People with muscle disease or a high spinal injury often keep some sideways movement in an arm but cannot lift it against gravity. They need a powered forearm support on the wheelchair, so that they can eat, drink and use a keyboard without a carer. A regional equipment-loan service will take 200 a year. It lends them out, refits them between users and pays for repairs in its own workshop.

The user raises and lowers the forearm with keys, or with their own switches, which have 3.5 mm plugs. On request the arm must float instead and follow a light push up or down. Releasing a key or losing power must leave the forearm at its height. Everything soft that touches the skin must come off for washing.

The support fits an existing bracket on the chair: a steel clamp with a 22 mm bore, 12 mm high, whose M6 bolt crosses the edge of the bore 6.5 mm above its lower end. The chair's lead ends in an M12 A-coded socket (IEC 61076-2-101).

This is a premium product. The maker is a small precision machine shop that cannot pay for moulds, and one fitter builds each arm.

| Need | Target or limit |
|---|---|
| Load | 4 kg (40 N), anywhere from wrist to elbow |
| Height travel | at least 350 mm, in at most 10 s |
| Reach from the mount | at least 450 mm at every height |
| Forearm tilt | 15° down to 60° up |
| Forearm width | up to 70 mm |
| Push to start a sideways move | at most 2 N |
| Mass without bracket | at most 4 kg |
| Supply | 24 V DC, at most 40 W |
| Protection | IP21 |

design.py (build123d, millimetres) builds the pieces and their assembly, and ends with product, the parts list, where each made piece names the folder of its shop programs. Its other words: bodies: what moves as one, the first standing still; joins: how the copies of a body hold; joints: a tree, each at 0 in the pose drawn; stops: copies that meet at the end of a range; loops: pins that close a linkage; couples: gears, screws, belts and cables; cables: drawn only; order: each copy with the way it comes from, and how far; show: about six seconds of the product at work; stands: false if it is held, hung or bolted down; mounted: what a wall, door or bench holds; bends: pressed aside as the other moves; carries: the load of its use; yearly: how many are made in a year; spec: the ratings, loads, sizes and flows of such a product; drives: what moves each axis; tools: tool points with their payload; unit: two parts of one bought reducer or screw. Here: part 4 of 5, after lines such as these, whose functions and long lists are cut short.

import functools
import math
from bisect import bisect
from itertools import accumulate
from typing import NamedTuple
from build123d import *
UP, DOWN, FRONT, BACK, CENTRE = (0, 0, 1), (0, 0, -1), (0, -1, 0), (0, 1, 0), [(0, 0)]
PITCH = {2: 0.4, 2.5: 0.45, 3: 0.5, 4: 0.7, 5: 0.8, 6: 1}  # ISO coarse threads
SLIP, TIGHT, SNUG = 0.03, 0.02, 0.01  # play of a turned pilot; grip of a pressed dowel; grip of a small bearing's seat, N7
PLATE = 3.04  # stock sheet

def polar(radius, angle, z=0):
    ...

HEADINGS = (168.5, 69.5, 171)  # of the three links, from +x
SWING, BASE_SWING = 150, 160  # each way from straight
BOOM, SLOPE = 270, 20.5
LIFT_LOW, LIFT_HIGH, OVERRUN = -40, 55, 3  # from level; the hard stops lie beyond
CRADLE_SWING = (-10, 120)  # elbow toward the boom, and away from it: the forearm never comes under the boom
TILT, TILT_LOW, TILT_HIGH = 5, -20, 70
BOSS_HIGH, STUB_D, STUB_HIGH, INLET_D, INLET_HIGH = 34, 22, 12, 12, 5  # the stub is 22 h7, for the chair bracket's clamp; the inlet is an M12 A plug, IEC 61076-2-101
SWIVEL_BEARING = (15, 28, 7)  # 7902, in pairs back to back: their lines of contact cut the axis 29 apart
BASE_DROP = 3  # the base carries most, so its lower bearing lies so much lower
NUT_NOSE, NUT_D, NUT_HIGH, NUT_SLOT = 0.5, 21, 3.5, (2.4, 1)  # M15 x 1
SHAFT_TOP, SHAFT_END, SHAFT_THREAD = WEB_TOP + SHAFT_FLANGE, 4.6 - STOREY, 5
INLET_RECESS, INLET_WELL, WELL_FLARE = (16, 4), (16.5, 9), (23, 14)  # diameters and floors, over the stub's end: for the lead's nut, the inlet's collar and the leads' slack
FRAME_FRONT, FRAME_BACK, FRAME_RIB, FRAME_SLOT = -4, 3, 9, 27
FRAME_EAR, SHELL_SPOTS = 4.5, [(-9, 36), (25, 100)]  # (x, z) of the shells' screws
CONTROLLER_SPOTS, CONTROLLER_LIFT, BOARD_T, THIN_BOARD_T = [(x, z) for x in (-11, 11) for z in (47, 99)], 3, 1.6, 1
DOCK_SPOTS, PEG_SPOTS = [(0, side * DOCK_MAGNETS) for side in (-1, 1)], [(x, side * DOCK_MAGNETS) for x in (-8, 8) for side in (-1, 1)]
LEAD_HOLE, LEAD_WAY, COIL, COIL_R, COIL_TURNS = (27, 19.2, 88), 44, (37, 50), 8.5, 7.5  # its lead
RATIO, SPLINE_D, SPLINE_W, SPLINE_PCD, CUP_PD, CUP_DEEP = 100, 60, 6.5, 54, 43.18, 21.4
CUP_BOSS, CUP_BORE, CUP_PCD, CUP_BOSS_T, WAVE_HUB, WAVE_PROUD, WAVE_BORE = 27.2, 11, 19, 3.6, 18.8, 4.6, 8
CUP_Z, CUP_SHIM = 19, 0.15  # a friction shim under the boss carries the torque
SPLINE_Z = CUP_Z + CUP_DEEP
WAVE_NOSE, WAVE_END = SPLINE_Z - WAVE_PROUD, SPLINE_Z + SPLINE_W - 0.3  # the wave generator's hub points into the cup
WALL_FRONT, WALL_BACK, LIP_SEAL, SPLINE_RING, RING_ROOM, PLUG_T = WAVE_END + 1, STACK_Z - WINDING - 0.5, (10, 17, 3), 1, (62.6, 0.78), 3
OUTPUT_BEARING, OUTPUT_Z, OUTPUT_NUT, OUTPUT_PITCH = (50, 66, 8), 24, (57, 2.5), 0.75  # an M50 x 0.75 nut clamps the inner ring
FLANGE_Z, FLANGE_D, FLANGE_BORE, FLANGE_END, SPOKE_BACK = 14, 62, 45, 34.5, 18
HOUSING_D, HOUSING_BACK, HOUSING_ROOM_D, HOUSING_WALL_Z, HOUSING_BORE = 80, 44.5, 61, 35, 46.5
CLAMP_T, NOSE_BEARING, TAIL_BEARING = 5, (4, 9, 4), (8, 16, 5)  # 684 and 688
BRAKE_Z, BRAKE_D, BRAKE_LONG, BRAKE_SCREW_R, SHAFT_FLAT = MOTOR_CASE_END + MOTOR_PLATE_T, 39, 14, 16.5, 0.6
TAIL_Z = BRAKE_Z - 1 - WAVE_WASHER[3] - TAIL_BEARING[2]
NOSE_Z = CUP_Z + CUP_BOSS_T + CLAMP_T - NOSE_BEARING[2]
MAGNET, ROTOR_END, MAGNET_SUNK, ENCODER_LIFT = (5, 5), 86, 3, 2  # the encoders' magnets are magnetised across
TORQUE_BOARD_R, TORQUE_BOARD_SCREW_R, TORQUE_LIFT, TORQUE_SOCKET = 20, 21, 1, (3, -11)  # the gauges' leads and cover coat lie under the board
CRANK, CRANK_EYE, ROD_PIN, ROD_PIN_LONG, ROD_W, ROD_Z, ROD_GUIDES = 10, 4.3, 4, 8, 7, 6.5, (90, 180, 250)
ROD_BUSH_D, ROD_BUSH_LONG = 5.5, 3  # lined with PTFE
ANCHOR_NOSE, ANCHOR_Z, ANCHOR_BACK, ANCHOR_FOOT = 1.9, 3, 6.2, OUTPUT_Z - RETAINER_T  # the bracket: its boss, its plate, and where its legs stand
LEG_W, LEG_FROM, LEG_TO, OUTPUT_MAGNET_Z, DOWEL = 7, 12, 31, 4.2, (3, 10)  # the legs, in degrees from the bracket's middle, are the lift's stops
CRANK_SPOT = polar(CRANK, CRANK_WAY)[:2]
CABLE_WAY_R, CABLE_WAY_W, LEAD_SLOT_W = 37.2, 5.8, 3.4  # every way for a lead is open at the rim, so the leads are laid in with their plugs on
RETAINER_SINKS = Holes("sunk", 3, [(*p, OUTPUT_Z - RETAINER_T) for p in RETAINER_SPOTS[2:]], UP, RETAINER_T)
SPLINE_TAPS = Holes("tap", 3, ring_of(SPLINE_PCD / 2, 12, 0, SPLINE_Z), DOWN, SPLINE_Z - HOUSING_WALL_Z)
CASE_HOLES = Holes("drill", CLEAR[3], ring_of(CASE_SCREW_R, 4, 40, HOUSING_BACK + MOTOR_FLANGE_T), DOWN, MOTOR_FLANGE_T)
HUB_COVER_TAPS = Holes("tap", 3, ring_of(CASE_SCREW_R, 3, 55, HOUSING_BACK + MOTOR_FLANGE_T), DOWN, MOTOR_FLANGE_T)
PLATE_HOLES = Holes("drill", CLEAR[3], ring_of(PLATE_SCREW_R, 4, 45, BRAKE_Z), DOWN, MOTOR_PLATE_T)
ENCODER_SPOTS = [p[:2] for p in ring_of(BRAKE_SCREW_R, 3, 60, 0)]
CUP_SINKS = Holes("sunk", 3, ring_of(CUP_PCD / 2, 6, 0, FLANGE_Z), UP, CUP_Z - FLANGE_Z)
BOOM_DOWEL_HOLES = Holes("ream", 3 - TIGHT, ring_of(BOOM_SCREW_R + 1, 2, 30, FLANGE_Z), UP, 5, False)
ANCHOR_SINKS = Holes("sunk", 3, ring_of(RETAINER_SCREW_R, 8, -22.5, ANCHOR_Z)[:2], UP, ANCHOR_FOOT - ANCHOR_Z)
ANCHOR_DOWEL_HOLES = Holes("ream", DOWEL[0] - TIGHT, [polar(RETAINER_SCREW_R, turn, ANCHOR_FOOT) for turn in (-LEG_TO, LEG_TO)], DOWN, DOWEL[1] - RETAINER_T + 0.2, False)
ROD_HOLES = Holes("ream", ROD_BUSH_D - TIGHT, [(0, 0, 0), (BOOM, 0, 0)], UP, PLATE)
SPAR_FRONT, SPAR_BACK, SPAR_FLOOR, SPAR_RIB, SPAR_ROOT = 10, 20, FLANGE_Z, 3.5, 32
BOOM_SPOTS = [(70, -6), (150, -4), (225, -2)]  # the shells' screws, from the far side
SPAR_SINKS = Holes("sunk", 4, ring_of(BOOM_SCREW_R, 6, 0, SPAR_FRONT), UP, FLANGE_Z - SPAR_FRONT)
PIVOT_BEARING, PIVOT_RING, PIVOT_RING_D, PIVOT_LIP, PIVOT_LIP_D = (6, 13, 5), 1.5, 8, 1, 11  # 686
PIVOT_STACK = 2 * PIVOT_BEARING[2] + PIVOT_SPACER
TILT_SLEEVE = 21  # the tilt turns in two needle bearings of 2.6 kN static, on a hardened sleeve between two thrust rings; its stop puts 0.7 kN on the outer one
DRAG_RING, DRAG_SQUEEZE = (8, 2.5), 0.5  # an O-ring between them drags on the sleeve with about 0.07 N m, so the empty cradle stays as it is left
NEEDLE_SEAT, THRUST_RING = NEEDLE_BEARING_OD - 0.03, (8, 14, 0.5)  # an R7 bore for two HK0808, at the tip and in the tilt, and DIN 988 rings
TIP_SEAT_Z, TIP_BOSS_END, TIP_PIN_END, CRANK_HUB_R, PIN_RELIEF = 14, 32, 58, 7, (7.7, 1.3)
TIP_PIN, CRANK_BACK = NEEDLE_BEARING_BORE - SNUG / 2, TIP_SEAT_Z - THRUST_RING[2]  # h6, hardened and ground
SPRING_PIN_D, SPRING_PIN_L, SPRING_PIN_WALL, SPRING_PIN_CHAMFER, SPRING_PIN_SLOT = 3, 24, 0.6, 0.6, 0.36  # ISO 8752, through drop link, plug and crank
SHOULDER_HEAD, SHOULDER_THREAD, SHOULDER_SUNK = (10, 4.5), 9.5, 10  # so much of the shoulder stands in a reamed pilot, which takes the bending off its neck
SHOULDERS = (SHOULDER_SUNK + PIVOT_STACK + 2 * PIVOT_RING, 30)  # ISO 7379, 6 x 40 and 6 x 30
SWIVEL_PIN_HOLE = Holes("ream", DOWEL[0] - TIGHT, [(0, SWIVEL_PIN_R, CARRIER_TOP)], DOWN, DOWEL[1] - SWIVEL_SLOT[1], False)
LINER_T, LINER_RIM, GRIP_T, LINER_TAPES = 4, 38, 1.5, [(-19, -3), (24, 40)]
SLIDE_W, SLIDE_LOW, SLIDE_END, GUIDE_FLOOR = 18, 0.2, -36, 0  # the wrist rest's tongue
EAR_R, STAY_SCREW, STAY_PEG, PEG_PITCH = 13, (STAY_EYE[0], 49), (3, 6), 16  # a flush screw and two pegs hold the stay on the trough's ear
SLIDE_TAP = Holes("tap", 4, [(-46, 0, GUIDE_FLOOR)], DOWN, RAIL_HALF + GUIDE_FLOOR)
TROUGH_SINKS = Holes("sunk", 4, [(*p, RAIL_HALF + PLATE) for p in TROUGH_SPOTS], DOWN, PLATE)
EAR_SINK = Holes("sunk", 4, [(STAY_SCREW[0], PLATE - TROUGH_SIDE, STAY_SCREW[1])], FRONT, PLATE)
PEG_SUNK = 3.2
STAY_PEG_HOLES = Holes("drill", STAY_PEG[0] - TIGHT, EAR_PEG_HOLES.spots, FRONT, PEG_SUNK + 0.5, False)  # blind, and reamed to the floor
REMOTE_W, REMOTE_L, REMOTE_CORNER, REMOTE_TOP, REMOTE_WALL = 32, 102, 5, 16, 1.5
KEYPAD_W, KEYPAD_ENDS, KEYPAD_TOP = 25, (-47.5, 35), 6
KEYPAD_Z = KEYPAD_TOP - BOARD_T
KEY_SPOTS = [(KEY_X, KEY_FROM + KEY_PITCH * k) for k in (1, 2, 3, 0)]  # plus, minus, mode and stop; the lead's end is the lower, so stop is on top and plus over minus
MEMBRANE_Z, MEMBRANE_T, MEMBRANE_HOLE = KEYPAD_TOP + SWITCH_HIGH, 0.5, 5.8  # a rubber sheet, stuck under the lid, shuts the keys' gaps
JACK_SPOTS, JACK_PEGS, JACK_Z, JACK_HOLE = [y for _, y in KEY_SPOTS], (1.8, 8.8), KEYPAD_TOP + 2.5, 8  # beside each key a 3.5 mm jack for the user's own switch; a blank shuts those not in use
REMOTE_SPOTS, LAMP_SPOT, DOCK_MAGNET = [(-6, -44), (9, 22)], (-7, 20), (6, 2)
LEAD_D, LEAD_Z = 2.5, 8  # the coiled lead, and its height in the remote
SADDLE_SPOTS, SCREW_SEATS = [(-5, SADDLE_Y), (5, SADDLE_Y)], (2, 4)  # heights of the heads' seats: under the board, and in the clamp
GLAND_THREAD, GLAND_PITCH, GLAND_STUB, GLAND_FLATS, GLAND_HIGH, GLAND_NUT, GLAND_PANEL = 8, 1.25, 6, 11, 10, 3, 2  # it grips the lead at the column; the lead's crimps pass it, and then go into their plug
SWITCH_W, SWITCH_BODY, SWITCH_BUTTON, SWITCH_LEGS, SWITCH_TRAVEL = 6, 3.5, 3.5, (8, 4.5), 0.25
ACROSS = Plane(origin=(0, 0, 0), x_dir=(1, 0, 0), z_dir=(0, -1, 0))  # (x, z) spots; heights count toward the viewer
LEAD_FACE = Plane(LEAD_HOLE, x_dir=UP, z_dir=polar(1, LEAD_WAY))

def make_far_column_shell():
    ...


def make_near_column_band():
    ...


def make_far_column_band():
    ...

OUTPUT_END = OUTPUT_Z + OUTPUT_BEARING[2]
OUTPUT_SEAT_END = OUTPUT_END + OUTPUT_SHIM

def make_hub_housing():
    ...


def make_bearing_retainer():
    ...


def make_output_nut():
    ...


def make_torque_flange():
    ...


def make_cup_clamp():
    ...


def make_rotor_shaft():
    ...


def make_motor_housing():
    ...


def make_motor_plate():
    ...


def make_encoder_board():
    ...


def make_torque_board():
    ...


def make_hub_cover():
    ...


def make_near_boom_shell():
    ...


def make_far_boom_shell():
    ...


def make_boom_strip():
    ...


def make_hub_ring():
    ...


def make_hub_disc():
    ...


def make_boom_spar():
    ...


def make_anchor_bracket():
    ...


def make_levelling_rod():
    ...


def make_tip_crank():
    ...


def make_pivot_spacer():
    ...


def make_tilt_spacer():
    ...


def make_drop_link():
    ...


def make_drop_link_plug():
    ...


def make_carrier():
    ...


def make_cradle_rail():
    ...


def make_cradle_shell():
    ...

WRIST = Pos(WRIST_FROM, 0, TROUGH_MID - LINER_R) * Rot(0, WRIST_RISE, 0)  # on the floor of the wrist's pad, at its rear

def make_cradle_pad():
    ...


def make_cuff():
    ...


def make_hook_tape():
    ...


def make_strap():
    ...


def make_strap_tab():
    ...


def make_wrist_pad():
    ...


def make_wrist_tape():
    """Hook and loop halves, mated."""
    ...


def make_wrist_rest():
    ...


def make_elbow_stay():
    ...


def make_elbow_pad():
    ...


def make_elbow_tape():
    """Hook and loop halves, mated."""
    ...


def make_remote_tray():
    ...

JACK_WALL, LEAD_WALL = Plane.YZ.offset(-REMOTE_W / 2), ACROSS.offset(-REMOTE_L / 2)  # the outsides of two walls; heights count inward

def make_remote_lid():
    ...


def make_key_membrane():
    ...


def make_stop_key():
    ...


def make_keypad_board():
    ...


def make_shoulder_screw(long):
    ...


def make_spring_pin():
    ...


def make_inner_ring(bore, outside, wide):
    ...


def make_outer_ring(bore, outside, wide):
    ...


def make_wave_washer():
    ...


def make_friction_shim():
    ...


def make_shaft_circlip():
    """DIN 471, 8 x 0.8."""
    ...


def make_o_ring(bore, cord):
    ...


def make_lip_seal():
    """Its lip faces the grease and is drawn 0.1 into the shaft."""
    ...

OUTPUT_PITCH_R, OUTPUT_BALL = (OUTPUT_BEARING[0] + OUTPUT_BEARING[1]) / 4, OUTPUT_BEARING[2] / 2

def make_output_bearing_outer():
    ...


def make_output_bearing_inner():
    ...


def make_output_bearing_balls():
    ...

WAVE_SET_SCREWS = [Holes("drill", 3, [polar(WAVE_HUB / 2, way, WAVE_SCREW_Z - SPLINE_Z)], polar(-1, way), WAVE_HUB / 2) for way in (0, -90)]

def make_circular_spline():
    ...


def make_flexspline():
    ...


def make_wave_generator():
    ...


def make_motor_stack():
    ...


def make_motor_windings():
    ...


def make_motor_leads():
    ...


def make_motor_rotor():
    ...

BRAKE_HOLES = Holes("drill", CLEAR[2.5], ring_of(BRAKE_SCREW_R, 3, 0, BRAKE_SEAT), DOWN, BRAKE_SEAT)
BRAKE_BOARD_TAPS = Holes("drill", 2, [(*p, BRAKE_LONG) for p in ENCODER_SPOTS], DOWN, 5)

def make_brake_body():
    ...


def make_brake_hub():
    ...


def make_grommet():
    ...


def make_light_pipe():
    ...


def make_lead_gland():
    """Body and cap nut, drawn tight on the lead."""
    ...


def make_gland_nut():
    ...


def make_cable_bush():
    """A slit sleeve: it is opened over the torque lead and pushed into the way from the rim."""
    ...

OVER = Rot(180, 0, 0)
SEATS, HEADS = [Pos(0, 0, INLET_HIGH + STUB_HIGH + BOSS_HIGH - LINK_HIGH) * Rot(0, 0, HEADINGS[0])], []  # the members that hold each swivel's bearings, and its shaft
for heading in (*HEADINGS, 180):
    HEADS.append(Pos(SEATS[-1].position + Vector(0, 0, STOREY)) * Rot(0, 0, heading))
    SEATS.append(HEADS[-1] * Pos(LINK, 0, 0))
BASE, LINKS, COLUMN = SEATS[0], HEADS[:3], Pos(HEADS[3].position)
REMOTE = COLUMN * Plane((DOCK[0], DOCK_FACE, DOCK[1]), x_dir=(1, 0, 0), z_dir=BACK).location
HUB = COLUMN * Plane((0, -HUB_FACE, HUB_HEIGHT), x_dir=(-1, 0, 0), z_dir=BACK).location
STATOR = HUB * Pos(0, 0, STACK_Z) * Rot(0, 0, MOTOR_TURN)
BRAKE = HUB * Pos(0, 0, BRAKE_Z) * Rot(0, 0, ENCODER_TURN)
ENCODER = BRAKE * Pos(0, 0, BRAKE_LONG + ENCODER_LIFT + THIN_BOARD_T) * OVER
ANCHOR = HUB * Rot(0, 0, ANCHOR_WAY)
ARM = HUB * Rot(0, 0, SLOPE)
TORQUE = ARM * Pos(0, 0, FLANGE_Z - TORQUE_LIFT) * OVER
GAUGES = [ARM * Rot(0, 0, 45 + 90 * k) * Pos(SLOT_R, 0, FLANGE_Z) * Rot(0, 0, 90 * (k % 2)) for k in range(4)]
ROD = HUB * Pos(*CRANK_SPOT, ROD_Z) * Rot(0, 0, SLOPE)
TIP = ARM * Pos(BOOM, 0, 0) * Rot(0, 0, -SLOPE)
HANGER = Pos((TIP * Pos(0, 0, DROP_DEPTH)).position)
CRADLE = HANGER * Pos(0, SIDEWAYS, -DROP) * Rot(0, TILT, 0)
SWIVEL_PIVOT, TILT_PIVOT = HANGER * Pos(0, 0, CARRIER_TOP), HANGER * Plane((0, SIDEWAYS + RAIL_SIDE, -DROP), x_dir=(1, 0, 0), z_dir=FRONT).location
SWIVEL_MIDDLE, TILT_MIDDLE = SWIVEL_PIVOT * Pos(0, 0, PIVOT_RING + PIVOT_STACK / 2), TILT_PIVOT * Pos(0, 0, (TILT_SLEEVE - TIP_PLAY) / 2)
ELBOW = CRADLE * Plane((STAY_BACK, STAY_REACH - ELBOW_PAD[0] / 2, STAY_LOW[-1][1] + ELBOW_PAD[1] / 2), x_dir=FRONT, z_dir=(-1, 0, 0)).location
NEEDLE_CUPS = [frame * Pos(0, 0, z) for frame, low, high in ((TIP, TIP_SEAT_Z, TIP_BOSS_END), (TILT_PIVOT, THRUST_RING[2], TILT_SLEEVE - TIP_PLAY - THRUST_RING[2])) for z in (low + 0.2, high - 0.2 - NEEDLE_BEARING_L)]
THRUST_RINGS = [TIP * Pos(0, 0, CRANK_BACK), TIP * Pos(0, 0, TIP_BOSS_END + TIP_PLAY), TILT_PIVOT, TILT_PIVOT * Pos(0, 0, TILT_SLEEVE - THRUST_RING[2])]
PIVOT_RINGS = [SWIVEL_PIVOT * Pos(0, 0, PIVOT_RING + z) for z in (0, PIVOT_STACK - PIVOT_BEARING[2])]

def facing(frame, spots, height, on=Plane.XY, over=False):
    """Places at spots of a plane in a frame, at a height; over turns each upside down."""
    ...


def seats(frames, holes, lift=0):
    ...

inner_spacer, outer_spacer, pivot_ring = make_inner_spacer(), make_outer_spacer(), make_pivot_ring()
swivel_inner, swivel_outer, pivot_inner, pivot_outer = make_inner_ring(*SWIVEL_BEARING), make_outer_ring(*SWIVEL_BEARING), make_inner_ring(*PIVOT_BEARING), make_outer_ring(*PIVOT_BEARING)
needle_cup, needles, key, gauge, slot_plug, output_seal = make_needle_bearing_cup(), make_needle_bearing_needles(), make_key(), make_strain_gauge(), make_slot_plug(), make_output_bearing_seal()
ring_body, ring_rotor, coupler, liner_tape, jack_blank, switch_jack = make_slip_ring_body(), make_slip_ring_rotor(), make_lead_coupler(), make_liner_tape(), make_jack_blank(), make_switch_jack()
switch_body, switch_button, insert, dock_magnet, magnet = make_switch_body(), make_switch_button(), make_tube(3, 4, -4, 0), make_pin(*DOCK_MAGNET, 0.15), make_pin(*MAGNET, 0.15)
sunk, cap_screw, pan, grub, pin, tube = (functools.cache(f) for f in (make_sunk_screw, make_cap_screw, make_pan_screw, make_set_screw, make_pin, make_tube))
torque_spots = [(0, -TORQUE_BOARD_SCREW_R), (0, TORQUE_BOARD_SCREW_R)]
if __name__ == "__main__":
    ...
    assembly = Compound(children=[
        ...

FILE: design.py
        COLUMN * make_far_column_shell(),  # Far column shell-1
        COLUMN * make_near_column_band(),  # Near column band-1
        COLUMN * make_far_column_band(),  # Far column band-1
        *[place * insert for place in facing(COLUMN, SHELL_SPOTS, -FRAME_FRONT, ACROSS, True)],  # Column insert
        *[place * cap_screw(3, 16) for place in facing(COLUMN, SHELL_SPOTS, -FRAME_BACK - 5, ACROSS, True)],  # Column shell screw
        COLUMN * LEAD_FACE.location * make_lead_gland(),  # Lead gland-1
        COLUMN * LEAD_FACE.offset(-GLAND_PANEL - GLAND_NUT).location * make_gland_nut(),  # Gland nut-1
        *[place * dock_magnet for place in facing(REMOTE, DOCK_SPOTS, 0, over=True)],  # Dock magnet
        HUB * make_hub_housing(),  # Hub housing-1
        HUB * make_bearing_retainer(),  # Bearing retainer-1
        *[place * sunk(3, 8) for place in seats([HUB], RETAINER_SINKS)],  # Retainer screw
        HUB * Pos(0, 0, OUTPUT_Z) * make_output_bearing_outer(),  # Output bearing outer-1
        HUB * Pos(0, 0, OUTPUT_Z) * make_output_bearing_balls(),  # Output bearing balls-1
        HUB * Pos(0, 0, OUTPUT_Z) * make_output_bearing_inner(),  # Output bearing inner-1
        *[HUB * Pos(0, 0, z) * output_seal for z in (OUTPUT_Z + 0.8, OUTPUT_END - 0.8)],  # Output bearing seal
        HUB * tube(HOUSING_ROOM_D, OUTPUT_BEARING[1] - 0.2, OUTPUT_END, OUTPUT_SEAT_END),  # Output shim-1
        ARM * Pos(0, 0, OUTPUT_END) * make_output_nut(),  # Output nut-1
        ARM * make_torque_flange(),  # Torque flange-1
        *[place * gauge for place in GAUGES],  # Strain gauge
        *[ARM * Rot(0, 0, 90 * k) * Pos(0, 0, SPOKE_BACK - PLUG_T) * slot_plug for k in range(4)],  # Slot plug
        TORQUE * make_torque_board(),  # Torque board-1
        *[place * tube(2.2, 4, 0, TORQUE_LIFT) for place in facing(TORQUE, torque_spots, -TORQUE_LIFT)],  # Torque board washer
        *[place * pan(2, 6) for place in facing(TORQUE, torque_spots, THIN_BOARD_T)],  # Torque board screw
        HUB * Pos(0, 0, SPLINE_Z) * make_circular_spline(),  # Circular spline-1
        ARM * Pos(0, 0, SPLINE_Z) * make_flexspline(),  # Flexspline-1
        HUB * Pos(0, 0, SPLINE_Z) * make_wave_generator(),  # Wave generator-1
        *[place * cap_screw(3, 12) for place in seats([HUB], SPLINE_TAPS, SPLINE_W)],  # Spline screw
        ARM * Pos(0, 0, CUP_Z - CUP_SHIM) * make_friction_shim(),  # Friction shim-1
        ARM * make_cup_clamp(),  # Cup clamp-1
        *[place * sunk(3, 12) for place in seats([ARM], CUP_SINKS)],  # Cup screw
        HUB * make_rotor_shaft(),  # Rotor shaft-1
        HUB * Pos(0, 0, WAVE_NOSE - 0.8) * make_shaft_circlip(),  # Shaft circlip-1
        *[HUB * Pos(0, 0, SPLINE_Z) * holes.places(5 + (WAVE_BORE - WAVE_HUB) / 2 - flat)[0] * grub(3, 5) for holes, flat in zip(WAVE_SET_SCREWS, (SHAFT_FLAT, 0))],  # Wave generator screw
        HUB * Pos(0, 0, NOSE_Z) * make_inner_ring(*NOSE_BEARING),  # Nose bearing inner-1
        HUB * Pos(0, 0, NOSE_Z) * make_outer_ring(*NOSE_BEARING),  # Nose bearing outer-1
        HUB * Pos(0, 0, TAIL_Z) * make_inner_ring(*TAIL_BEARING),  # Tail bearing inner-1
        HUB * Pos(0, 0, TAIL_Z) * make_outer_ring(*TAIL_BEARING),  # Tail bearing outer-1
        HUB * Pos(0, 0, TAIL_Z + TAIL_BEARING[2]) * make_wave_washer(),  # Wave washer-1
        STATOR * make_motor_stack(),  # Motor stack-1
        STATOR * make_motor_windings(),  # Motor windings-1
        STATOR * make_motor_leads(),  # Motor leads-1
        STATOR * make_motor_rotor(),  # Motor rotor-1
        HUB * make_motor_housing(),  # Motor housing-1
        HUB * Pos(0, 0, WALL_FRONT) * make_lip_seal(),  # Rotor seal-1
        HUB * Pos(0, 0, HOUSING_BACK + RING_ROOM[1] / 2) * make_o_ring(SPLINE_D, SPLINE_RING),  # Housing O-ring-1
        *[place * cap_screw(3, 10) for place in seats([HUB], CASE_HOLES)],  # Motor housing screw
        HUB * make_motor_plate(),  # Motor plate-1
        *[place * cap_screw(3, 8) for place in seats([HUB], PLATE_HOLES)],  # Motor plate screw
        BRAKE * make_brake_body(),  # Brake body-1
        HUB * Pos(0, 0, BRAKE_Z) * make_brake_hub(),  # Brake hub-1
        *[place * cap_screw(2.5, 12) for place in seats([BRAKE], BRAKE_HOLES)],  # Brake screw
        HUB * Pos(0, 0, ROTOR_END - MAGNET_SUNK) * magnet,  # Rotor magnet-1
        ENCODER * make_encoder_board(),  # Encoder board-1
        *[place * tube(2.2, 4, 0, ENCODER_LIFT) for place in facing(ENCODER, ENCODER_SPOTS, THIN_BOARD_T)],  # Encoder spacer
        *[place * pan(2, 6) for place in facing(ENCODER, ENCODER_SPOTS, 0, over=True)],  # Encoder screw
        HUB * make_hub_cover(),  # Hub cover-1
        *[place * cap_screw(3, 8) for place in seats([HUB], HUB_COVER_TAPS, 4)],  # Hub cover screw
        ANCHOR * Pos(CABLE_WAY_R, 0, ANCHOR_FOOT) * make_cable_bush(),  # Cable bush-1
        ANCHOR * make_anchor_bracket(),  # Anchor bracket-1

        *[place * pin(*DOWEL) for place in seats([ANCHOR], ANCHOR_DOWEL_HOLES, -ANCHOR_DOWEL_HOLES.depth)],  # Anchor dowel
        *[place * sunk(3, 25) for place in seats([ANCHOR], ANCHOR_SINKS)],  # Anchor screw
        HUB * Pos(0, 0, OUTPUT_MAGNET_Z) * magnet,  # Output magnet-1
        ARM * make_boom_spar(),  # Boom spar-1
        *[place * sunk(4, 10) for place in seats([ARM], SPAR_SINKS)],  # Spar screw
        *[place * pin(3, 8) for place in seats([ARM], BOOM_DOWEL_HOLES, -BOOM_DOWEL_HOLES.depth)],  # Spar dowel
        ARM * make_near_boom_shell(),  # Near boom shell-1
        ARM * make_far_boom_shell(),  # Far boom shell-1
        *[place * insert for place in facing(ARM, BOOM_SPOTS, SPAR_FRONT)],  # Boom insert
        *[place * cap_screw(3, 16) for place in facing(ARM, BOOM_SPOTS, SPAR_BACK + 2)],  # Boom shell screw
        ARM * make_boom_strip(),  # Boom strip-1
        ARM * make_hub_ring(),  # Hub ring-1
        ARM * make_hub_disc(),  # Hub disc-1
        ROD * make_levelling_rod(),  # Levelling rod-1
        *[ROD * Pos(*spot) * tube(ROD_PIN + SLIP, ROD_BUSH_D, 0, ROD_BUSH_LONG) for spot in ROD_HOLES.spots],  # Rod bush
        *[place * pin(ROD_PIN, ROD_PIN_LONG, 0.3) for place in (HUB * Pos(*CRANK_SPOT, ANCHOR_NOSE), TIP * Pos(*CRANK_SPOT, CRANK_BACK - ROD_PIN_LONG))],  # Rod pin
        TIP * make_tip_crank(),  # Tip crank-1
        *[place * needle_cup for place in NEEDLE_CUPS],  # Needle bearing cup
        *[place * needles for place in NEEDLE_CUPS],  # Needle bearing needles
        *[place * tube(THRUST_RING[0] + 0.05, THRUST_RING[1], 0, THRUST_RING[2]) for place in THRUST_RINGS],  # Thrust ring
        *[place * pivot_inner for place in PIVOT_RINGS],  # Pivot bearing inner
        *[place * pivot_outer for place in PIVOT_RINGS],  # Pivot bearing outer
        PIVOT_RINGS[0] * Pos(0, 0, PIVOT_BEARING[2]) * make_pivot_spacer(),  # Pivot spacer-1
        TILT_PIVOT * make_tilt_spacer(),  # Tilt spacer-1
        TILT_MIDDLE * make_o_ring(DRAG_RING[0] - DRAG_SQUEEZE, DRAG_RING[1]),  # Drag ring-1
        *[place * pivot_ring for place in (SWIVEL_PIVOT, SWIVEL_PIVOT * Pos(0, 0, 2 * PIVOT_RING + PIVOT_STACK) * OVER)],  # Pivot ring
        SWIVEL_PIVOT * Pos(0, 0, -SHOULDER_SUNK) * make_shoulder_screw(SHOULDERS[0]),  # Long shoulder screw-1
        TILT_PIVOT * Pos(0, 0, TILT_SLEEVE - SHOULDERS[1]) * make_shoulder_screw(SHOULDERS[1]),  # Shoulder screw-1
        HANGER * make_drop_link(),  # Drop link-1
        HANGER * make_drop_link_plug(),  # Drop link plug-1
        HANGER * Pos(SPRING_PIN_L / 2, 0, 0) * Rot(0, 90, 0) * Rot(0, 0, 90) * make_spring_pin(),  # Drop link pin-1
        HANGER * make_carrier(),  # Carrier-1
        HANGER * SWIVEL_PIN_HOLE.places(-SWIVEL_PIN_HOLE.depth)[0] * pin(*DOWEL),  # Cradle stop pin-1
        CRADLE * make_cradle_rail(),  # Cradle rail-1
        CRADLE * make_cradle_shell(),  # Cradle shell-1
        *[place * sunk(4, 10) for place in seats([CRADLE], TROUGH_SINKS)],  # Cradle screw
        CRADLE * make_wrist_rest(),  # Wrist rest-1
        CRADLE * Pos(*SLIDE_TAP.spots[0][:2], SLIDE_LOW - 5) * OVER * grub(4, 5),  # Wrist rest screw-1
        CRADLE * WRIST * make_wrist_tape(),  # Wrist tape-1
        CRADLE * WRIST * make_wrist_pad(),  # Wrist pad-1
        *[CRADLE * Pos(x, 0, 0) * liner_tape for x, _ in LINER_TAPES],  # Liner tape
        CRADLE * make_cradle_pad(),  # Cradle pad-1
        CRADLE * make_cuff(),  # Cuff-1
        CRADLE * make_hook_tape(),  # Hook tape-1
        CRADLE * make_strap(),  # Strap-1
        CRADLE * make_strap_tab(),  # Strap tab-1
        CRADLE * make_elbow_stay(),  # Elbow stay-1
        *[place * pin(*STAY_PEG) for place in seats([CRADLE], STAY_PEG_HOLES, -PEG_SUNK)],  # Stay peg
        CRADLE * EAR_SINK.places()[0] * sunk(4, 8),  # Stay screw-1
        ELBOW * make_elbow_tape(),  # Elbow tape-1
        ELBOW * Pos(0, 0, GRIP_T) * make_elbow_pad(),  # Elbow pad-1
        REMOTE * make_remote_tray(),  # Remote tray-1
        REMOTE * make_remote_lid(),  # Remote lid-1
        REMOTE * Pos(0, 0, KEYPAD_Z) * make_keypad_board(),  # Keypad board-1
        *[place * switch_body for place in facing(REMOTE, KEY_SPOTS, KEYPAD_TOP)],  # Switch body
        *[place * switch_button for place in facing(REMOTE, KEY_SPOTS, KEYPAD_TOP)],  # Switch button
        *[place * switch_jack for place in facing(REMOTE, [(-KEYPAD_W / 2, y) for y in JACK_SPOTS], KEYPAD_TOP)],  # Switch jack
        REMOTE * Pos(0, 0, MEMBRANE_Z) * make_key_membrane(),  # Key membrane-1
        REMOTE * Pos(*LAMP_SPOT, REMOTE_TOP) * make_light_pipe(),  # Light pipe-1
        *[place * key for place in facing(REMOTE, KEY_SPOTS[:3], MEMBRANE_Z + MEMBRANE_T)],  # Key
        REMOTE * Pos(*KEY_SPOTS[3], MEMBRANE_Z + MEMBRANE_T) * make_stop_key(),  # Stop key-1
        *[place * jack_blank for place in facing(REMOTE, [(y, JACK_Z) for y in JACK_SPOTS], 0, JACK_WALL)],  # Jack blank
        REMOTE * LEAD_WALL.location * Pos(0, LEAD_Z) * make_grommet(),  # Grommet-1
        *[place * dock_magnet for place in facing(REMOTE, DOCK_SPOTS, 0)],  # Remote magnet
        *[place * pan(2.2, 9.5, 0.4) for spots, seat in zip((REMOTE_SPOTS, SADDLE_SPOTS), SCREW_SEATS) for place in facing(REMOTE, spots, seat, over=True)],  # Remote screw
    ])


# ================================================================ the product
def at(frame, *spot):
    return [round(v, 3) for v in (frame * Pos(*spot)).position]


def along(frame, *way):
    return [round(v, 4) for v in ((frame * Pos(*way)).position - frame.position).normalized()]


def one(*names):
    return [f"{name}-1" for name in names]


def some(name, count, batch=0):
    """The names of count copies; batch says which of several like sets."""
    return [f"{name}-{count * batch + k + 1}" for k in range(count)]


def made(material, finish, *names, **more):
    return {name: {"folder": name.lower().replace(" ", "_"), "material": material, "finish": finish, **more} for name in names}


def bought(what, *names, **more):
    return {name: {"bought": what, **more} for name in names}


def thread(d, start, end, pitch=None, male=False):
    return {"male": male, "d": d, "pitch": pitch or PITCH[d], "from": list(start), "to": list(end)}


def tapped(*patterns):
    return [thread(h.d, spot, Vector(spot) + Vector(h.way) * h.depth) for h in patterns for spot in h.spots]


BLACK, GREEN, ANODISED, STEEL = "#0c0c0d paint", "#a5e6bc paint", "#0c0c0d anodised", "stainless steel"
REDUCER, MOTOR = "strain wave reducer, cup set 17 with reversed input hub, 100 to 1, 24 N m", "frameless brushless motor 50 x 8, 24 V winding, 0.25 N m at 3.4 A, with Hall sensors"
THIN_BEARING, HOLDING_BRAKE, SWITCH = "sealed thin section bearing 50 x 66 x 8, four-point, 5 kN", "spring-applied brake 0.32 N m, 24 V 5 W, D bore 8, 39 x 14", "tactile switch 6 x 6 x 6, surface mount, 1.6 N"
SWIVEL_PAIR = "sealed angular contact ball bearing 7902, 15 x 28 x 7, 25 degrees, 2.5 kN static"
CAPSULE = "capsule slip ring 8.5 x 14, 2 ways, 48 V, 2 A, with plugged leads"
NEEDLES, HARDENED = "drawn cup needle bearing HK0808, 8 x 12 x 8", {"material": "hardened steel, 60 HRC", "finish": "ground steel"}
GRIP, NYLON_TAPE = "hook-and-loop tape, self-adhesive hook mated with sew-on loop", {"material": "fabric", "finish": "black fabric"}
PIECES = {
    **made("aluminium 6061-T6", ANODISED, "Link", "Column foot", "Drop link", "Drop link plug", "Cradle rail"),
    **made("aluminium 7075-T6", ANODISED, "Base boss", "Carrier"),
    **made("aluminium 6061-T6", "aluminium", "Outer spacer", "Base outer spacer", "Column frame", "Hub housing", "Bearing retainer", "Motor housing", "Motor plate"),
    **made("aluminium 7075-T6", "aluminium", "Boom spar", "Anchor bracket"),
    **made("aluminium 7075-T6", "aluminium", "Torque flange", threads=[thread(OUTPUT_BEARING[0], (0, 0, FLANGE_END), (0, 0, OUTPUT_END - OUTPUT_PITCH), OUTPUT_PITCH, True)]),
    **made("aluminium 5052-H32", ANODISED, "Cradle shell", "Elbow stay"),
    **made("alloy steel X2NiCoMo18-8-5", "blackened steel", "Spigot"),  # maraging steel, aged to a yield of about 1700 MPa
    **made("alloy steel 42CrMo4", "zinc steel", "Swivel shaft", threads=[thread(SWIVEL_BEARING[0], (0, 0, SHAFT_END), (0, 0, SHAFT_END + SHAFT_THREAD), 1, True)]),
    **made("alloy steel 42CrMo4", "zinc steel", "Base shaft", threads=[thread(SWIVEL_BEARING[0], (0, 0, SHAFT_END - BASE_DROP), (0, 0, SHAFT_END - BASE_DROP + SHAFT_THREAD), 1, True)]),
    **made("stainless steel 303", STEEL, "Output nut", threads=[thread(OUTPUT_BEARING[0], (0, 0, 0), (0, 0, OUTPUT_NUT[1]), OUTPUT_PITCH)]),
    **made("stainless steel 303", STEEL, "Swivel nut", threads=[thread(SWIVEL_BEARING[0], (0, 0, 0), (0, 0, NUT_HIGH), 1)]),
    **made("stainless steel 303", STEEL, "Inner spacer", "Base inner spacer", "Cup clamp", "Rotor shaft", "Pivot spacer", "Pivot ring"),
    **made("bearing steel 100Cr6", "ground steel", "Tilt spacer"),
    **made("stainless steel 304", STEEL, "Levelling rod"),
    **made("case-hardening steel 16MnCr5", "blackened steel", "Tip crank"),
    **made("PA12", BLACK, "Channel cover", "Near column shell", "Far column shell", "Hub cover", "Near boom shell", "Far boom shell", "Hub disc", "Wrist rest", "Remote tray", "Remote lid"),
    **made("PA12", "natural white nylon", "Base fork"),
    **made("PA12", "red paint", "Stop key"),
    **made("PA12", GREEN, "Joint cap", "Near column band", "Far column band", "Boom strip", "Hub ring", "Key"),
    **made("rubber NBR", "black rubber", "Slot plug"),
    **made("rubber EPDM", "black rubber", "Key membrane"),
    **made("fabric", "black fabric", "Cradle pad", "Cuff", "Elbow pad", "Wrist pad", "Hook tape", "Strap", "Strap tab"),
    **made("FR4", "green", "Controller board", "Torque board", "Encoder board", "Keypad board"),
    **bought(REDUCER, "Circular spline", material="cast iron", finish="grey steel", grams=75),
    **bought(REDUCER, "Flexspline", material="alloy steel", finish="bright steel", grams=30),
    **bought(REDUCER, "Wave generator", material="bearing steel", finish="bright steel", grams=45, threads=tapped(*[h._replace(depth=(WAVE_HUB - WAVE_BORE) / 2) for h in WAVE_SET_SCREWS])),
    **bought(MOTOR, "Motor stack", material="laminated silicon steel", finish="steel", grams=39.6),
    **bought(MOTOR, "Motor windings", material="copper, potted", finish="copper", grams=43),
    **bought(MOTOR, "Motor rotor", material="steel ring with neodymium magnets", finish="nickel", grams=32.5),
    **bought(MOTOR, "Motor leads", material="copper wire in ptfe, glass-epoxy board", finish="green", grams=1.94),
    **bought(THIN_BEARING, "Output bearing outer", material="bearing steel", finish="ground steel", grams=29.2),
    **bought(THIN_BEARING, "Output bearing inner", material="bearing steel", finish="ground steel", grams=25.4),
    **bought(THIN_BEARING, "Output bearing balls", material="steel balls in a brass cage", finish="brass", grams=7.8),
    **bought(THIN_BEARING, "Output bearing seal", material="rubber NBR", finish="black rubber", grams=0.45),
    **bought(SWIVEL_PAIR, "Swivel bearing inner", material="bearing steel", finish="ground steel", grams=6),
    **bought(SWIVEL_PAIR, "Swivel bearing outer", material="bearing steel", finish="ground steel", grams=10),
    **bought(CAPSULE, "Slip ring body", material="pom", finish="black plastic", grams=1.8),
    **bought(CAPSULE, "Slip ring rotor", material="pom", finish="black plastic", grams=1),
    **bought("keyed wire-to-wire plug and socket, 1.25 pitch, 2 ways, 2.5 A", "Lead coupler", material="pa6", finish="natural white nylon", grams=0.3),
    **bought(HOLDING_BRAKE, "Brake body", material="steel", finish="zinc steel", grams=90, threads=tapped(BRAKE_BOARD_TAPS)),
    **bought(HOLDING_BRAKE, "Brake hub", material="steel", finish="steel", grams=3.2),
    **bought(SWITCH, "Switch body", material="pa6", finish="black plastic", grams=0.25),
    **bought(SWITCH, "Switch button", material="pom", finish="grey plastic", grams=0.045),
    **bought("3.5 mm jack socket, surface mount, 12 x 6 x 5, two pegs 7 apart", "Switch jack", material="pa6", finish="black plastic", grams=0.5),
    **bought("circular connector M12 A, 4 pins, panel plug, 250 V, 4 A", "Inlet", material="brass", finish="nickel", grams=9, threads=[thread(INLET_D, (0, 0, -INLET_HIGH), (0, 0, INLET_WELL[1]), 1, True)]),
    **bought("foil strain gauge for shear, 45 degree grid, 350 ohm, 3.5 x 3", "Strain gauge", material="polyimide", finish="#c07a28 plastic", grams=0.01),
    **bought("rubber grommet for a 5 mm hole, 5 x 2.5, 1.5 mm panel", "Grommet", material="rubber", finish="black rubber", grams=0.12, flexible=True),
    **bought("light pipe, round, 2 x 8, polycarbonate", "Light pipe", material="pc", finish="clear", grams=0.03),
    **bought("silicone blanking plug for an 8 mm hole, 1.5 mm panel", "Jack blank", material="silicone", finish="black rubber", grams=0.17),
    **bought("cable gland M8 x 1.25, cable 2 to 4 mm, nylon, IP68", "Lead gland", material="pa6", finish="black plastic", grams=1.2, threads=[thread(GLAND_THREAD, (0, 0, 0), (0, 0, -GLAND_STUB), GLAND_PITCH, True)]),
    **bought("lock nut M8 x 1.25, 11 across flats, nylon", "Gland nut", material="pa6", finish="black plastic", grams=0.2, threads=[thread(GLAND_THREAD, (0, 0, 0), (0, 0, GLAND_NUT), GLAND_PITCH)]),
    **bought("bore circlip DIN 472 28 x 1.2, groove 29.4 x 1.3", "Bore circlip", material="spring steel", finish="blackened spring steel", grams=1.777, flexible=True),
    **bought("shaft circlip DIN 471 8 x 0.8, groove 7.6 x 0.9", "Shaft circlip", material="spring steel", finish="blackened spring steel", grams=0.235, flexible=True),
    **bought("shim ring 61 x 65.8, steel, in steps of 0.025", "Output shim", material="steel strip, cold rolled", finish="steel", grams=0.75),
    **bought("radial lip seal G 10 x 17 x 3, NBR", "Rotor seal", material="rubber NBR", finish="black rubber", grams=0.9),
    **bought("slotted spring pin ISO 8752 3 x 24, heavy duty, 6.32 kN", "Drop link pin", material="spring steel", finish="blackened spring steel", grams=0.796, flexible=True),
    **bought("shoulder screw 6 x 40, M5, ISO 7379, 12.9", "Long shoulder screw", material="alloy steel 12.9", finish="blackened steel", grams=12.6, threads=[thread(5, (0, 0, -2.4), (0, 0, -SHOULDER_THREAD), male=True)]),
    **bought("shoulder screw 6 x 30, M5, ISO 7379, 12.9", "Shoulder screw", material="alloy steel 12.9", finish="blackened steel", grams=10.4, threads=[thread(5, (0, 0, -2.4), (0, 0, -SHOULDER_THREAD), male=True)]),
    **bought("round spacer M2.5 x 3, bore 2.7, outside 5, nylon", "Controller spacer", material="pa6", finish="natural white nylon", grams=0.05),
    **bought("round spacer M2 x 2, bore 2.2, outside 4, nylon", "Encoder spacer", material="pa6", finish="natural white nylon", grams=0.02),
    **bought("nylon washer 2.2 x 4 x 1", "Torque board washer", material="pa6", finish="natural white nylon", grams=0.01),
    **bought("slit silicone sleeve 2.3 x 6, 28.5 long", "Cable bush", material="silicone", finish="grey rubber", grams=0.8, flexible=True),
    **bought("wave spring washer for bearing 625, 15.6 x 12.8 x 0.2, 20 N", "Wave washer", material="spring steel", finish="bright steel", grams=0.098, flexible=True),
    **bought("diamond-coated friction shim for a size 17 cup, 11.2 x 27.2 x 0.15", "Friction shim", material="steel", finish="grey steel", grams=0.5),
    **bought("shim ring 8 x 14 x 0.5, steel, DIN 988", "Thrust ring", material="steel strip, cold rolled", finish="steel", grams=0.407),
    **bought("hardened dowel pin 3 m6 x 10, steel, ISO 8734", "Anchor dowel", "Cradle stop pin", **HARDENED, grams=0.55),
    **bought("hardened dowel pin 4 h6 x 8, steel", "Rod pin", **HARDENED, grams=0.78),
    **bought("wrapped composite bush 4 x 5.5 x 3", "Rod bush", material="mild steel strip with sintered bronze and PTFE lining", finish="tin-plated steel", grams=0.25),
    **bought(NEEDLES, "Needle bearing cup", material="case-hardened sheet steel", finish="bright steel", grams=1.49),
    **bought(NEEDLES, "Needle bearing needles", material="bearing steel 100Cr6 needles in a steel cage", finish="bright steel", grams=1.22),
    **bought(f"{GRIP}, 16 x 105", "Liner tape", **NYLON_TAPE, grams=1.2),
    **bought(f"{GRIP}, 18 x 40", "Wrist tape", **NYLON_TAPE, grams=0.5),
    **bought(f"{GRIP}, 16 x 41", "Elbow tape", **NYLON_TAPE, grams=0.5),
    **bought("BEARING 686", "Pivot bearing inner", "Pivot bearing outer"),
    **bought("BEARING 684", "Nose bearing inner", "Nose bearing outer"),
    **bought("BEARING 688", "Tail bearing inner", "Tail bearing outer"),
    **bought("MAGNET 5x5", "Rotor magnet", "Output magnet"),
    **bought("MAGNET 6x2", "Dock magnet", "Remote magnet"),
    **bought("INSERT M3x4", "Column insert", "Boom insert"),
    **bought("ORING 60x1", "Housing O-ring"),
    **bought("ORING 8x2.5", "Drag ring"),
    **bought("ISO2338 3x6", "Stay peg", finish="blackened steel"),
    **bought("ISO2338 3x8", "Spar dowel"),
    **bought("ISO10642 M2.5x8", "Cover screw", finish="blackened steel"),
    **bought("ISO10642 M3x8", "Retainer screw", finish="blackened steel"),
    **bought("ISO10642 M3x10", "Spigot screw", finish="blackened steel"),
    **bought("ISO10642 M3x10", "Shaft screw"),
    **bought("ISO10642 M3x12", "Cup screw"),
    **bought("ISO10642 M3x16", "Foot screw"),
    **bought("ISO10642 M3x25", "Anchor screw"),
    **bought("ISO10642 M4x10", "Spar screw", "Cradle screw", finish="blackened steel"),
    **bought("ISO10642 M4x8", "Stay screw", finish="blackened steel"),
    **bought("ISO10642 M4x16", "Tongue screw"),
    **bought("ISO4762 M2.5x12", "Brake screw"),
    **bought("ISO4762 M3x8", "Motor plate screw", "Hub cover screw", finish="blackened steel"),
    **bought("ISO4762 M3x10", "Motor housing screw"),
    **bought("ISO4762 M3x12", "Spline screw"),
    **bought("ISO4762 M3x16", "Column shell screw", "Boom shell screw", finish="blackened steel"),
    **bought("ISO7045 M2x6", "Encoder screw", "Torque board screw"),
    **bought("ISO7045 M2.5x10", "Controller screw"),
    **bought("ISO4026 M3x5", "Wave generator screw"),
    **bought("ISO4026 M4x5", "Wrist rest screw", finish="blackened steel"),
    **bought("TAPPING 2.2x9.5", "Remote screw"),
}


SHAFTS, INNER_SPACERS, OUTER_SPACERS = ([f"{first}-1", *some(rest, 3)] for first, rest in (("Base shaft", "Swivel shaft"), ("Base inner spacer", "Inner spacer"), ("Base outer spacer", "Outer spacer")))


def in_seat(k):
    """What stays with the member that holds swivel k's bearings."""
    return [*some("Swivel bearing outer", 2, k), OUTER_SPACERS[k], f"Bore circlip-{k + 1}", f"Slip ring rotor-{k + 1}"]


def on_shaft(k):
    return [*some("Swivel bearing inner", 2, k), SHAFTS[k], INNER_SPACERS[k], *(f"{name}-{k + 1}" for name in ("Swivel nut", "Slip ring body"))]


def link_body(k):
    return [*(f"{name}-{k + 1}" for name in ("Link", "Joint cap", "Channel cover", "Lead coupler")), *some("Cover screw", 4, k), *some("Shaft screw", 6, k), *on_shaft(k), *in_seat(k + 1)]


MEMBERS, SWIVELS = ["base", "lower link", "middle link", "upper link", "column"], ["base swivel", "second swivel", "third swivel", "column swivel"]
KEYS, KEY_CAPS = ["plus key", "minus key", "mode key", "stop key"], [*some("Key", 3), "Stop key-1"]
BODIES = {
    "base": [*one("Spigot", "Inlet", "Base fork", "Base boss"), "Lead coupler-4", *some("Spigot screw", 6), *in_seat(0)],
    **{MEMBERS[k + 1]: link_body(k) for k in range(3)},
    "column": [*on_shaft(3), *one("Column foot", "Column frame", "Controller board", "Near column shell", "Far column shell", "Near column band", "Far column band", "Lead gland", "Gland nut", "Hub housing", "Bearing retainer",
                                 "Output bearing outer", "Output bearing balls", "Circular spline", "Tail bearing outer", "Motor stack", "Motor windings", "Motor leads", "Motor housing", "Motor plate", "Brake body",
                                 "Output shim", "Rotor seal", "Housing O-ring", "Encoder board", "Hub cover", "Wave washer", "Cable bush", "Anchor bracket", "Output magnet", "Rod pin", "Remote tray", "Remote lid", "Keypad board", "Key membrane", "Light pipe", "Grommet"),
               *(copy for name, count in {"Foot screw": 6, "Tongue screw": 4, "Controller spacer": 4, "Controller screw": 4, "Column insert": 2, "Column shell screw": 2, "Dock magnet": 2, "Retainer screw": 6,
                                          "Spline screw": 12, "Motor housing screw": 4, "Motor plate screw": 4, "Brake screw": 3, "Encoder spacer": 3, "Encoder screw": 3, "Hub cover screw": 3, "Anchor dowel": 2,
                                          "Anchor screw": 2, "Output bearing seal": 2, "Switch body": 4, "Switch jack": 4, "Remote magnet": 2, "Remote screw": 4, "Jack blank": 4}.items() for copy in some(name, count))],
    "rotor": [*one("Rotor shaft", "Wave generator", "Shaft circlip", "Motor rotor", "Nose bearing inner", "Tail bearing inner", "Brake hub", "Rotor magnet"), *some("Wave generator screw", 2)],
    "boom": [*one("Torque flange", "Friction shim", "Flexspline", "Cup clamp", "Output bearing inner", "Output nut", "Nose bearing outer", "Torque board", "Boom spar", "Near boom shell", "Far boom shell", "Boom strip", "Hub ring", "Hub disc"),
             *(copy for name, count in {"Strain gauge": 4, "Torque board washer": 2, "Torque board screw": 2, "Cup screw": 6, "Spar screw": 6, "Spar dowel": 2, "Slot plug": 4, "Boom insert": 3, "Boom shell screw": 3,
                                        "Needle bearing cup": 2, "Needle bearing needles": 2}.items() for copy in some(name, count))],
    "rod": ["Levelling rod-1", *some("Rod bush", 2)],
    "drop link": [*one("Tip crank", "Drop link", "Drop link plug", "Drop link pin"), "Rod pin-2", *some("Thrust ring", 2), *some("Pivot bearing outer", 2)],
    "carrier": [*one("Carrier", "Cradle stop pin", "Pivot spacer", "Long shoulder screw", "Drag ring"), *some("Pivot bearing inner", 2), *some("Pivot ring", 2), *some("Needle bearing cup", 2, 1), *some("Needle bearing needles", 2, 1)],
    "cradle": [*one("Cradle rail", "Cradle shell", "Wrist rest", "Wrist rest screw", "Wrist tape", "Wrist pad", "Cradle pad", "Cuff", "Hook tape", "Strap", "Strap tab", "Elbow stay", "Stay screw", "Elbow tape", "Elbow pad",
                    "Tilt spacer", "Shoulder screw"), *some("Cradle screw", 2), *some("Stay peg", 2), *some("Liner tape", 2), *some("Thrust ring", 2, 1)],
    **{name: [KEY_CAPS[k], f"Switch button-{k + 1}"] for k, name in enumerate(KEYS)},
}
HOLDERS, CARRIED = ["Base boss-1", *some("Link", 3)], [*some("Link", 3), "Column foot-1"]
# Screws, set screws and bearing nuts in metal are locked with medium threadlocker
JOINS = [[copy, into, how] for how, pairs in {
    "press": [*((ring, HOLDERS[k]) for k in range(4) for ring in some("Swivel bearing outer", 2, k)),
              *((ring, "Drop link-1") for ring in some("Pivot bearing outer", 2)), *((cup, into) for k, into in enumerate(one("Boom spar", "Carrier")) for cup in some("Needle bearing cup", 2, k)),
              one("Nose bearing inner", "Rotor shaft"), one("Tail bearing inner", "Rotor shaft"), one("Rotor seal", "Motor housing"), *((seal, "Output bearing outer-1") for seal in some("Output bearing seal", 2)),
              *zip(some("Rod pin", 2), one("Anchor bracket", "Tip crank")),
              *((pin, "Anchor bracket-1") for pin in some("Anchor dowel", 2)), *((pin, "Torque flange-1") for pin in some("Spar dowel", 2)), one("Cradle stop pin", "Carrier"),
              *((bush, "Levelling rod-1") for bush in some("Rod bush", 2)), one("Drop link pin", "Drop link"), one("Drop link pin", "Tip crank"),
              *((peg, "Elbow stay-1") for peg in some("Stay peg", 2)), *((blank, "Remote lid-1") for blank in some("Jack blank", 4)),
              # The knurled inserts are set with heat, not pressed cold
              *((copy, "Near column shell-1") for copy in some("Column insert", 2)), *((copy, "Near boom shell-1") for copy in some("Boom insert", 3))],
    "snap": [*zip(some("Joint cap", 3), some("Link", 3))],
    "glue": [one("Brake hub", "Rotor shaft"), one("Motor stack", "Motor housing"), one("Motor rotor", "Rotor shaft"), one("Rotor magnet", "Rotor shaft"), one("Output magnet", "Anchor bracket"), one("Cable bush", "Hub housing"),
             *zip(some("Slip ring body", 4), SHAFTS), *zip(some("Lead coupler", 4), [*some("Channel cover", 3), "Base fork-1"]), one("Base fork", "Base boss"),
             *((copy, "Torque flange-1") for copy in (*some("Strain gauge", 4), *some("Slot plug", 4))),
             *((copy, f"{board}-1") for board, spacer, count in (("Controller board", "Controller spacer", 4), ("Encoder board", "Encoder spacer", 3), ("Torque board", "Torque board washer", 2)) for copy in some(spacer, count)),
             # The trim is on transfer tape, and the boom's strip peels off to open its shells
             one("Near column band", "Near column shell"), one("Far column band", "Far column shell"), one("Boom strip", "Near boom shell"), one("Hub ring", "Near boom shell"), one("Hub disc", "Near boom shell"),
             *((copy, "Far column shell-1") for copy in some("Dock magnet", 2)), *((copy, "Remote tray-1") for copy in some("Remote magnet", 2)),
             one("Key membrane", "Remote lid"), one("Light pipe", "Remote lid"),
             # Only each tape's hook half is stuck down; its loop half is sewn to the pad, and peels off with it
             *((tape, "Cradle shell-1") for tape in some("Liner tape", 2)), one("Wrist tape", "Wrist rest"), one("Elbow tape", "Elbow stay")],
    # The strap is threaded through the shell and closes on its own hook tape, so its pull goes through no glue and no pad; a tack to the liner keeps it from creeping round
    "sew": [one("Strap tab", "Strap"), one("Hook tape", "Strap"), one("Cuff", "Strap"), one("Strap", "Cradle pad"), *(("Cradle pad-1", tape) for tape in some("Liner tape", 2)), one("Wrist pad", "Wrist tape"), one("Elbow pad", "Elbow tape")],
    "solder": [(copy, "Keypad board-1") for copy in (*some("Switch body", 4), *some("Switch jack", 4))],
    "magnet": [*zip(some("Remote magnet", 2), some("Dock magnet", 2))],
}.items() for copy, into in pairs]


def hinge(name, on, moves, frame, axis, *span, **more):
    return {"name": name, "type": "hinge", "on": on, "moves": moves, "at": at(frame), "axis": list(axis), **({"range": list(span)} if span else {}), **more}


BENT = [0, *(b - a for a, b in zip(HEADINGS, (*HEADINGS[1:], 180)))]
SPANS = [(-swing - bent, swing - bent) for swing, bent in zip((BASE_SWING, SWING, SWING, SWING), BENT)]
JOINTS = [
    *(hinge(SWIVELS[k], MEMBERS[k], MEMBERS[k + 1], HEADS[k], UP, *SPANS[k]) for k in range(4)),
    hinge("lift", "column", "boom", HUB * Pos(0, 0, OUTPUT_Z + OUTPUT_BALL), BACK, LIFT_LOW - SLOPE, LIFT_HIGH - SLOPE),
    hinge("lift rotor", "column", "rotor", STATOR, BACK),
    hinge("levelling rod", "column", "rod", ROD * Pos(0, 0, PLATE / 2), BACK),
    hinge("tip", "boom", "drop link", TIP * Pos(0, 0, (TIP_SEAT_Z + TIP_BOSS_END) / 2), BACK),
    hinge("cradle swivel", "drop link", "carrier", SWIVEL_MIDDLE, UP, *CRADLE_SWING),
    hinge("cradle tilt", "carrier", "cradle", TILT_MIDDLE, BACK, TILT_LOW - TILT, TILT_HIGH - TILT, holds_by=one("Drag ring", "Tilt spacer")),  # the forearm that lies in the cradle turns it with ease
    *({"name": name, "type": "slide", "on": "column", "moves": name, "at": at(REMOTE, *spot, MEMBRANE_Z), "axis": list(FRONT), "range": [0, SWITCH_TRAVEL]} for name, spot in zip(KEYS, KEY_SPOTS)),
]
STOPS = [*({"joint": SWIVELS[k], "at": end, "between": [CARRIED[k], HOLDERS[k]]} for k in range(4) for end in SPANS[k]),
         *({"joint": "cradle swivel", "at": end, "between": one("Cradle stop pin", "Drop link")} for end in CRADLE_SWING),
         *({"joint": "cradle tilt", "at": end - TILT, "between": one("Cradle rail", "Carrier")} for end in (TILT_LOW, TILT_HIGH))]


def put(copies, way, travel=40, **more):
    return {"put": [copies] if isinstance(copies, str) else copies, "from": list(way), "travel": travel, **more}


def group(name, first, *steps):
    return {"group": name, "steps": [{"put": [first] if isinstance(first, str) else first}, *steps]}


def rings(name, number):
    return [f"{name} inner-{number}", f"{name} outer-{number}"]

def fill_seat(k):
    return [put(rings("Swivel bearing", 2 * k + 1), UP), put(OUTER_SPACERS[k], UP), put(INNER_SPACERS[k], UP), put(rings("Swivel bearing", 2 * k + 2), UP), put(f"Bore circlip-{k + 1}", UP, 10)]


def fit_ring(k):
    """The slip ring goes into its shaft while that is still free, and its upper lead is drawn through into the channel."""
    return put([f"Slip ring body-{k + 1}", f"Slip ring rotor-{k + 1}"], DOWN, 30)


def hang_link(k):
    """Link k is built aside and goes up onto the shaft above it. The leads of both its slip rings are then plugged together on the cover, which closes over them."""
    return [group(MEMBERS[k + 1], f"Link-{k + 1}", *fill_seat(k + 1), put(SHAFTS[k], UP, 60), put(some("Shaft screw", 6, k), UP, 20), fit_ring(k)),
            put(f"@{MEMBERS[k + 1]}", DOWN, 50), put(f"Swivel nut-{k + 2}", DOWN, 20),
            group(f"{MEMBERS[k + 1]} cover", f"Channel cover-{k + 1}", put(f"Lead coupler-{k + 1}", UP, 10)), put(f"@{MEMBERS[k + 1]} cover", DOWN, 15), put(some("Cover screw", 4, k), DOWN, 15)]


def press_needles(number, way):
    return put([f"Needle bearing cup-{number}", f"Needle bearing needles-{number}"], way, 30)


def fit_board(board, spacers, screws, way, travel):
    """Its spacers are stuck on first."""
    return [group(board.lower(), f"{board}-1", put(spacers, [-v for v in way], 5)), put(f"@{board.lower()}", way, travel), put(screws, way, travel)]


CRADLE_UP, WRISTWARD = along(CRADLE, *UP), along(CRADLE, -1, 0, 0)
ORDER = [
    {"put": one("Hub housing")}, put("Output shim-1", FRONT, 15),
    group("output", "Torque flange-1", put(some("Strain gauge", 4), FRONT, 5), put(some("Slot plug", 4), BACK, 25),
          put([*one("Output bearing inner", "Output bearing balls", "Output bearing outer"), *some("Output bearing seal", 2)], BACK), put("Output nut-1", BACK, 10),
          put("Friction shim-1", BACK), put("Flexspline-1", BACK), put("Cup clamp-1", BACK), put(some("Cup screw", 6), FRONT, 20), put(some("Spar dowel", 2), FRONT, 15),
          *fit_board("Torque board", some("Torque board washer", 2), some("Torque board screw", 2), FRONT, 10)),
    put("@output", FRONT), put("Bearing retainer-1", FRONT, 20), put(some("Retainer screw", 6), FRONT, 20),
    put("Circular spline-1", BACK, 15), put(some("Spline screw", 12), BACK, 20), put("Housing O-ring-1", BACK, 10),
    group("rotor", "Rotor shaft-1", put("Motor rotor-1", FRONT, 50), put(rings("Tail bearing", 1), BACK, 25), put("Rotor magnet-1", BACK, 10)),
    group("motor", "Motor housing-1", put("Rotor seal-1", FRONT, 10), put(one("Motor stack", "Motor windings", "Motor leads"), BACK, 30), put("@rotor", BACK, 60),
          put("Wave washer-1", BACK, 25), put("Motor plate-1", BACK, 25), put(some("Motor plate screw", 4), BACK, 25), put("Wave generator-1", FRONT), put("Shaft circlip-1", FRONT, 20),
          put("Wave generator screw-1", along(HUB, 1, 0, 0), 25), put("Wave generator screw-2", DOWN, 25), put(rings("Nose bearing", 1), FRONT, 10)),
    put("@motor", BACK, 40), put(some("Motor housing screw", 4), BACK), put("Cable bush-1", along(ANCHOR, 1, 0, 0), 10),
    put(one("Brake body", "Brake hub"), BACK, 20), put(some("Brake screw", 3), BACK, 25), *fit_board("Encoder board", some("Encoder spacer", 3), some("Encoder screw", 3), BACK, 10),
    group("column frame", "Column foot-1", put(SHAFTS[3], UP, 60), put("Column frame-1", UP, 10), put(some("Foot screw", 6), DOWN, 50), fit_ring(3)),
    put("@column frame", FRONT, 20), put(some("Tongue screw", 4), FRONT, 25),
    *fit_board("Controller board", some("Controller spacer", 4), some("Controller screw", 4), FRONT, 25),
    *hang_link(2), *hang_link(1), *hang_link(0),
    group("base", "Base boss-1", *fill_seat(0)), put("@base", DOWN, 50), put("Swivel nut-1", DOWN, 20),
    # The first ring's lead is laid in the fork's open slot; the inlet's lead is soldered on the bench, and plugged to it before the spigot goes up
    group("base fork", "Base fork-1", put("Lead coupler-4", DOWN, 10)), put("@base fork", DOWN, 15),
    group("spigot", "Spigot-1", put("Inlet-1", UP, 25)), put("@spigot", DOWN, 15), put(some("Spigot screw", 6), DOWN, 25), put(some("Joint cap", 3), UP, 15),
    put("Far boom shell-1", FRONT, 30),
    group("spar", "Boom spar-1", press_needles(2, FRONT), press_needles(1, FRONT)),
    put("@spar", FRONT, 30), put(some("Spar screw", 6), FRONT, 20),
    group("rod", "Levelling rod-1", put(some("Rod bush", 2), FRONT, 10)),
    group("linkage", "Anchor bracket-1", put(some("Anchor dowel", 2), BACK, 15), put("Rod pin-1", BACK, 15), put("Output magnet-1", BACK, 10), put("@rod", BACK, 10),
          put("Tip crank-1", BACK, 15), put("Rod pin-2", FRONT, 15), put("Thrust ring-1", BACK, 50)),
    put("@linkage", FRONT, 60), put(some("Anchor screw", 2), FRONT, 35),
    group("near boom shell", "Near boom shell-1", put(some("Boom insert", 3), BACK, 15), put("Hub ring-1", FRONT, 10), put("Hub disc-1", FRONT, 10)),
    put("@near boom shell", FRONT, 25), put(some("Boom shell screw", 3), BACK, 25), put("Boom strip-1", along(ARM, 0, 1, 0), 35),
    put("Hub cover-1", BACK, 70), put(some("Hub cover screw", 3), BACK, 55),
    group("near column shell", "Near column shell-1", put(some("Column insert", 2), BACK, 15), put("Near column band-1", FRONT, 35)),
    group("far column shell", "Far column shell-1", put("Far column band-1", BACK, 35), put(some("Dock magnet", 2), BACK, 10), put("Gland nut-1", polar(-1, LEAD_WAY), 8), put("Lead gland-1", polar(1, LEAD_WAY), 10)),
    put("@near column shell", FRONT, 50), put("@far column shell", BACK, 70), put(some("Column shell screw", 2), BACK, 45),
    group("keypad", "Keypad board-1", *(put([f"Switch body-{k}", f"Switch button-{k}"], BACK, 10) for k in (1, 2, 3, 4)), put(some("Switch jack", 4), BACK, 10)),
    group("remote", "Remote lid-1", put(KEY_CAPS, FRONT, 20), put("Key membrane-1", FRONT, 15), put("Light pipe-1", BACK, 10), put("Grommet-1", DOWN, 10), put("@keypad", FRONT, 15), put("Remote tray-1", FRONT, 15),
          put(some("Remote magnet", 2), FRONT, 10), put(some("Remote screw", 4), FRONT, 15), put(some("Jack blank", 4), (-1, 0, 0), 10)),
    put("@remote", BACK, 20),
    group("drop link", "Drop link-1", put(rings("Pivot bearing", 1), UP, 70), put("Pivot spacer-1", UP, 70), put(rings("Pivot bearing", 2), UP, 70)),
    group("swivel screw", "Long shoulder screw-1", put("Pivot ring-2", DOWN, 55)), group("tilt screw", "Shoulder screw-1", put("Thrust ring-4", BACK, 45)),
    group("stay", "Elbow stay-1", put(some("Stay peg", 2), BACK, 10), put("Elbow tape-1", WRISTWARD, 15), put("Elbow pad-1", WRISTWARD, 15)),
    group("liner", "Strap-1", put(one("Cuff", "Hook tape"), WRISTWARD, 60), put("Strap tab-1", CRADLE_UP, 20), put("Cradle pad-1", WRISTWARD, 130), put(some("Liner tape", 2), along(CRADLE, *DOWN), 35)),
    group("wrist rest", "Wrist rest-1", put("Wrist tape-1", CRADLE_UP, 20), put("Wrist pad-1", CRADLE_UP, 20)),
    group("cradle", "Carrier-1", put("Cradle stop pin-1", UP, 10), press_needles(4, BACK), put("Drag ring-1", BACK, 20), press_needles(3, BACK), put("Tilt spacer-1", BACK, 30),
          put("Thrust ring-3", BACK, 10), put("Cradle rail-1", BACK, 10), put("@tilt screw", FRONT, 70),
          put("Pivot ring-1", UP, 10), put("@drop link", UP, 10), put("@swivel screw", UP, 85), put("Drop link plug-1", UP, 25),
          put("Cradle shell-1", CRADLE_UP, 110), put(some("Cradle screw", 2), CRADLE_UP, 45), put("@stay", FRONT, 10), put("Stay screw-1", BACK, 15),
          {"put": ["@liner"], "in_place": "threaded"}, put("@wrist rest", WRISTWARD, 30), put("Wrist rest screw-1", along(CRADLE, *DOWN), 15)),
    put("Thrust ring-2", BACK, 30), put("@cradle", BACK, 30), put("Drop link pin-1", (-1, 0, 0), 30),
]


def via(body, frame, spot, way):
    return [body, at(frame, *spot), along(frame, *way)]


def in_hub(*points):
    return [via("column", HUB, *point) for point in points]


def in_column(*points):
    return [via("column", COLUMN, *point) for point in points]


def circling(radius, angle, z, rise=0, turn=1):
    """A point of a way that runs round an axis."""
    return polar(radius, angle, z), polar(turn, angle + 90, rise)
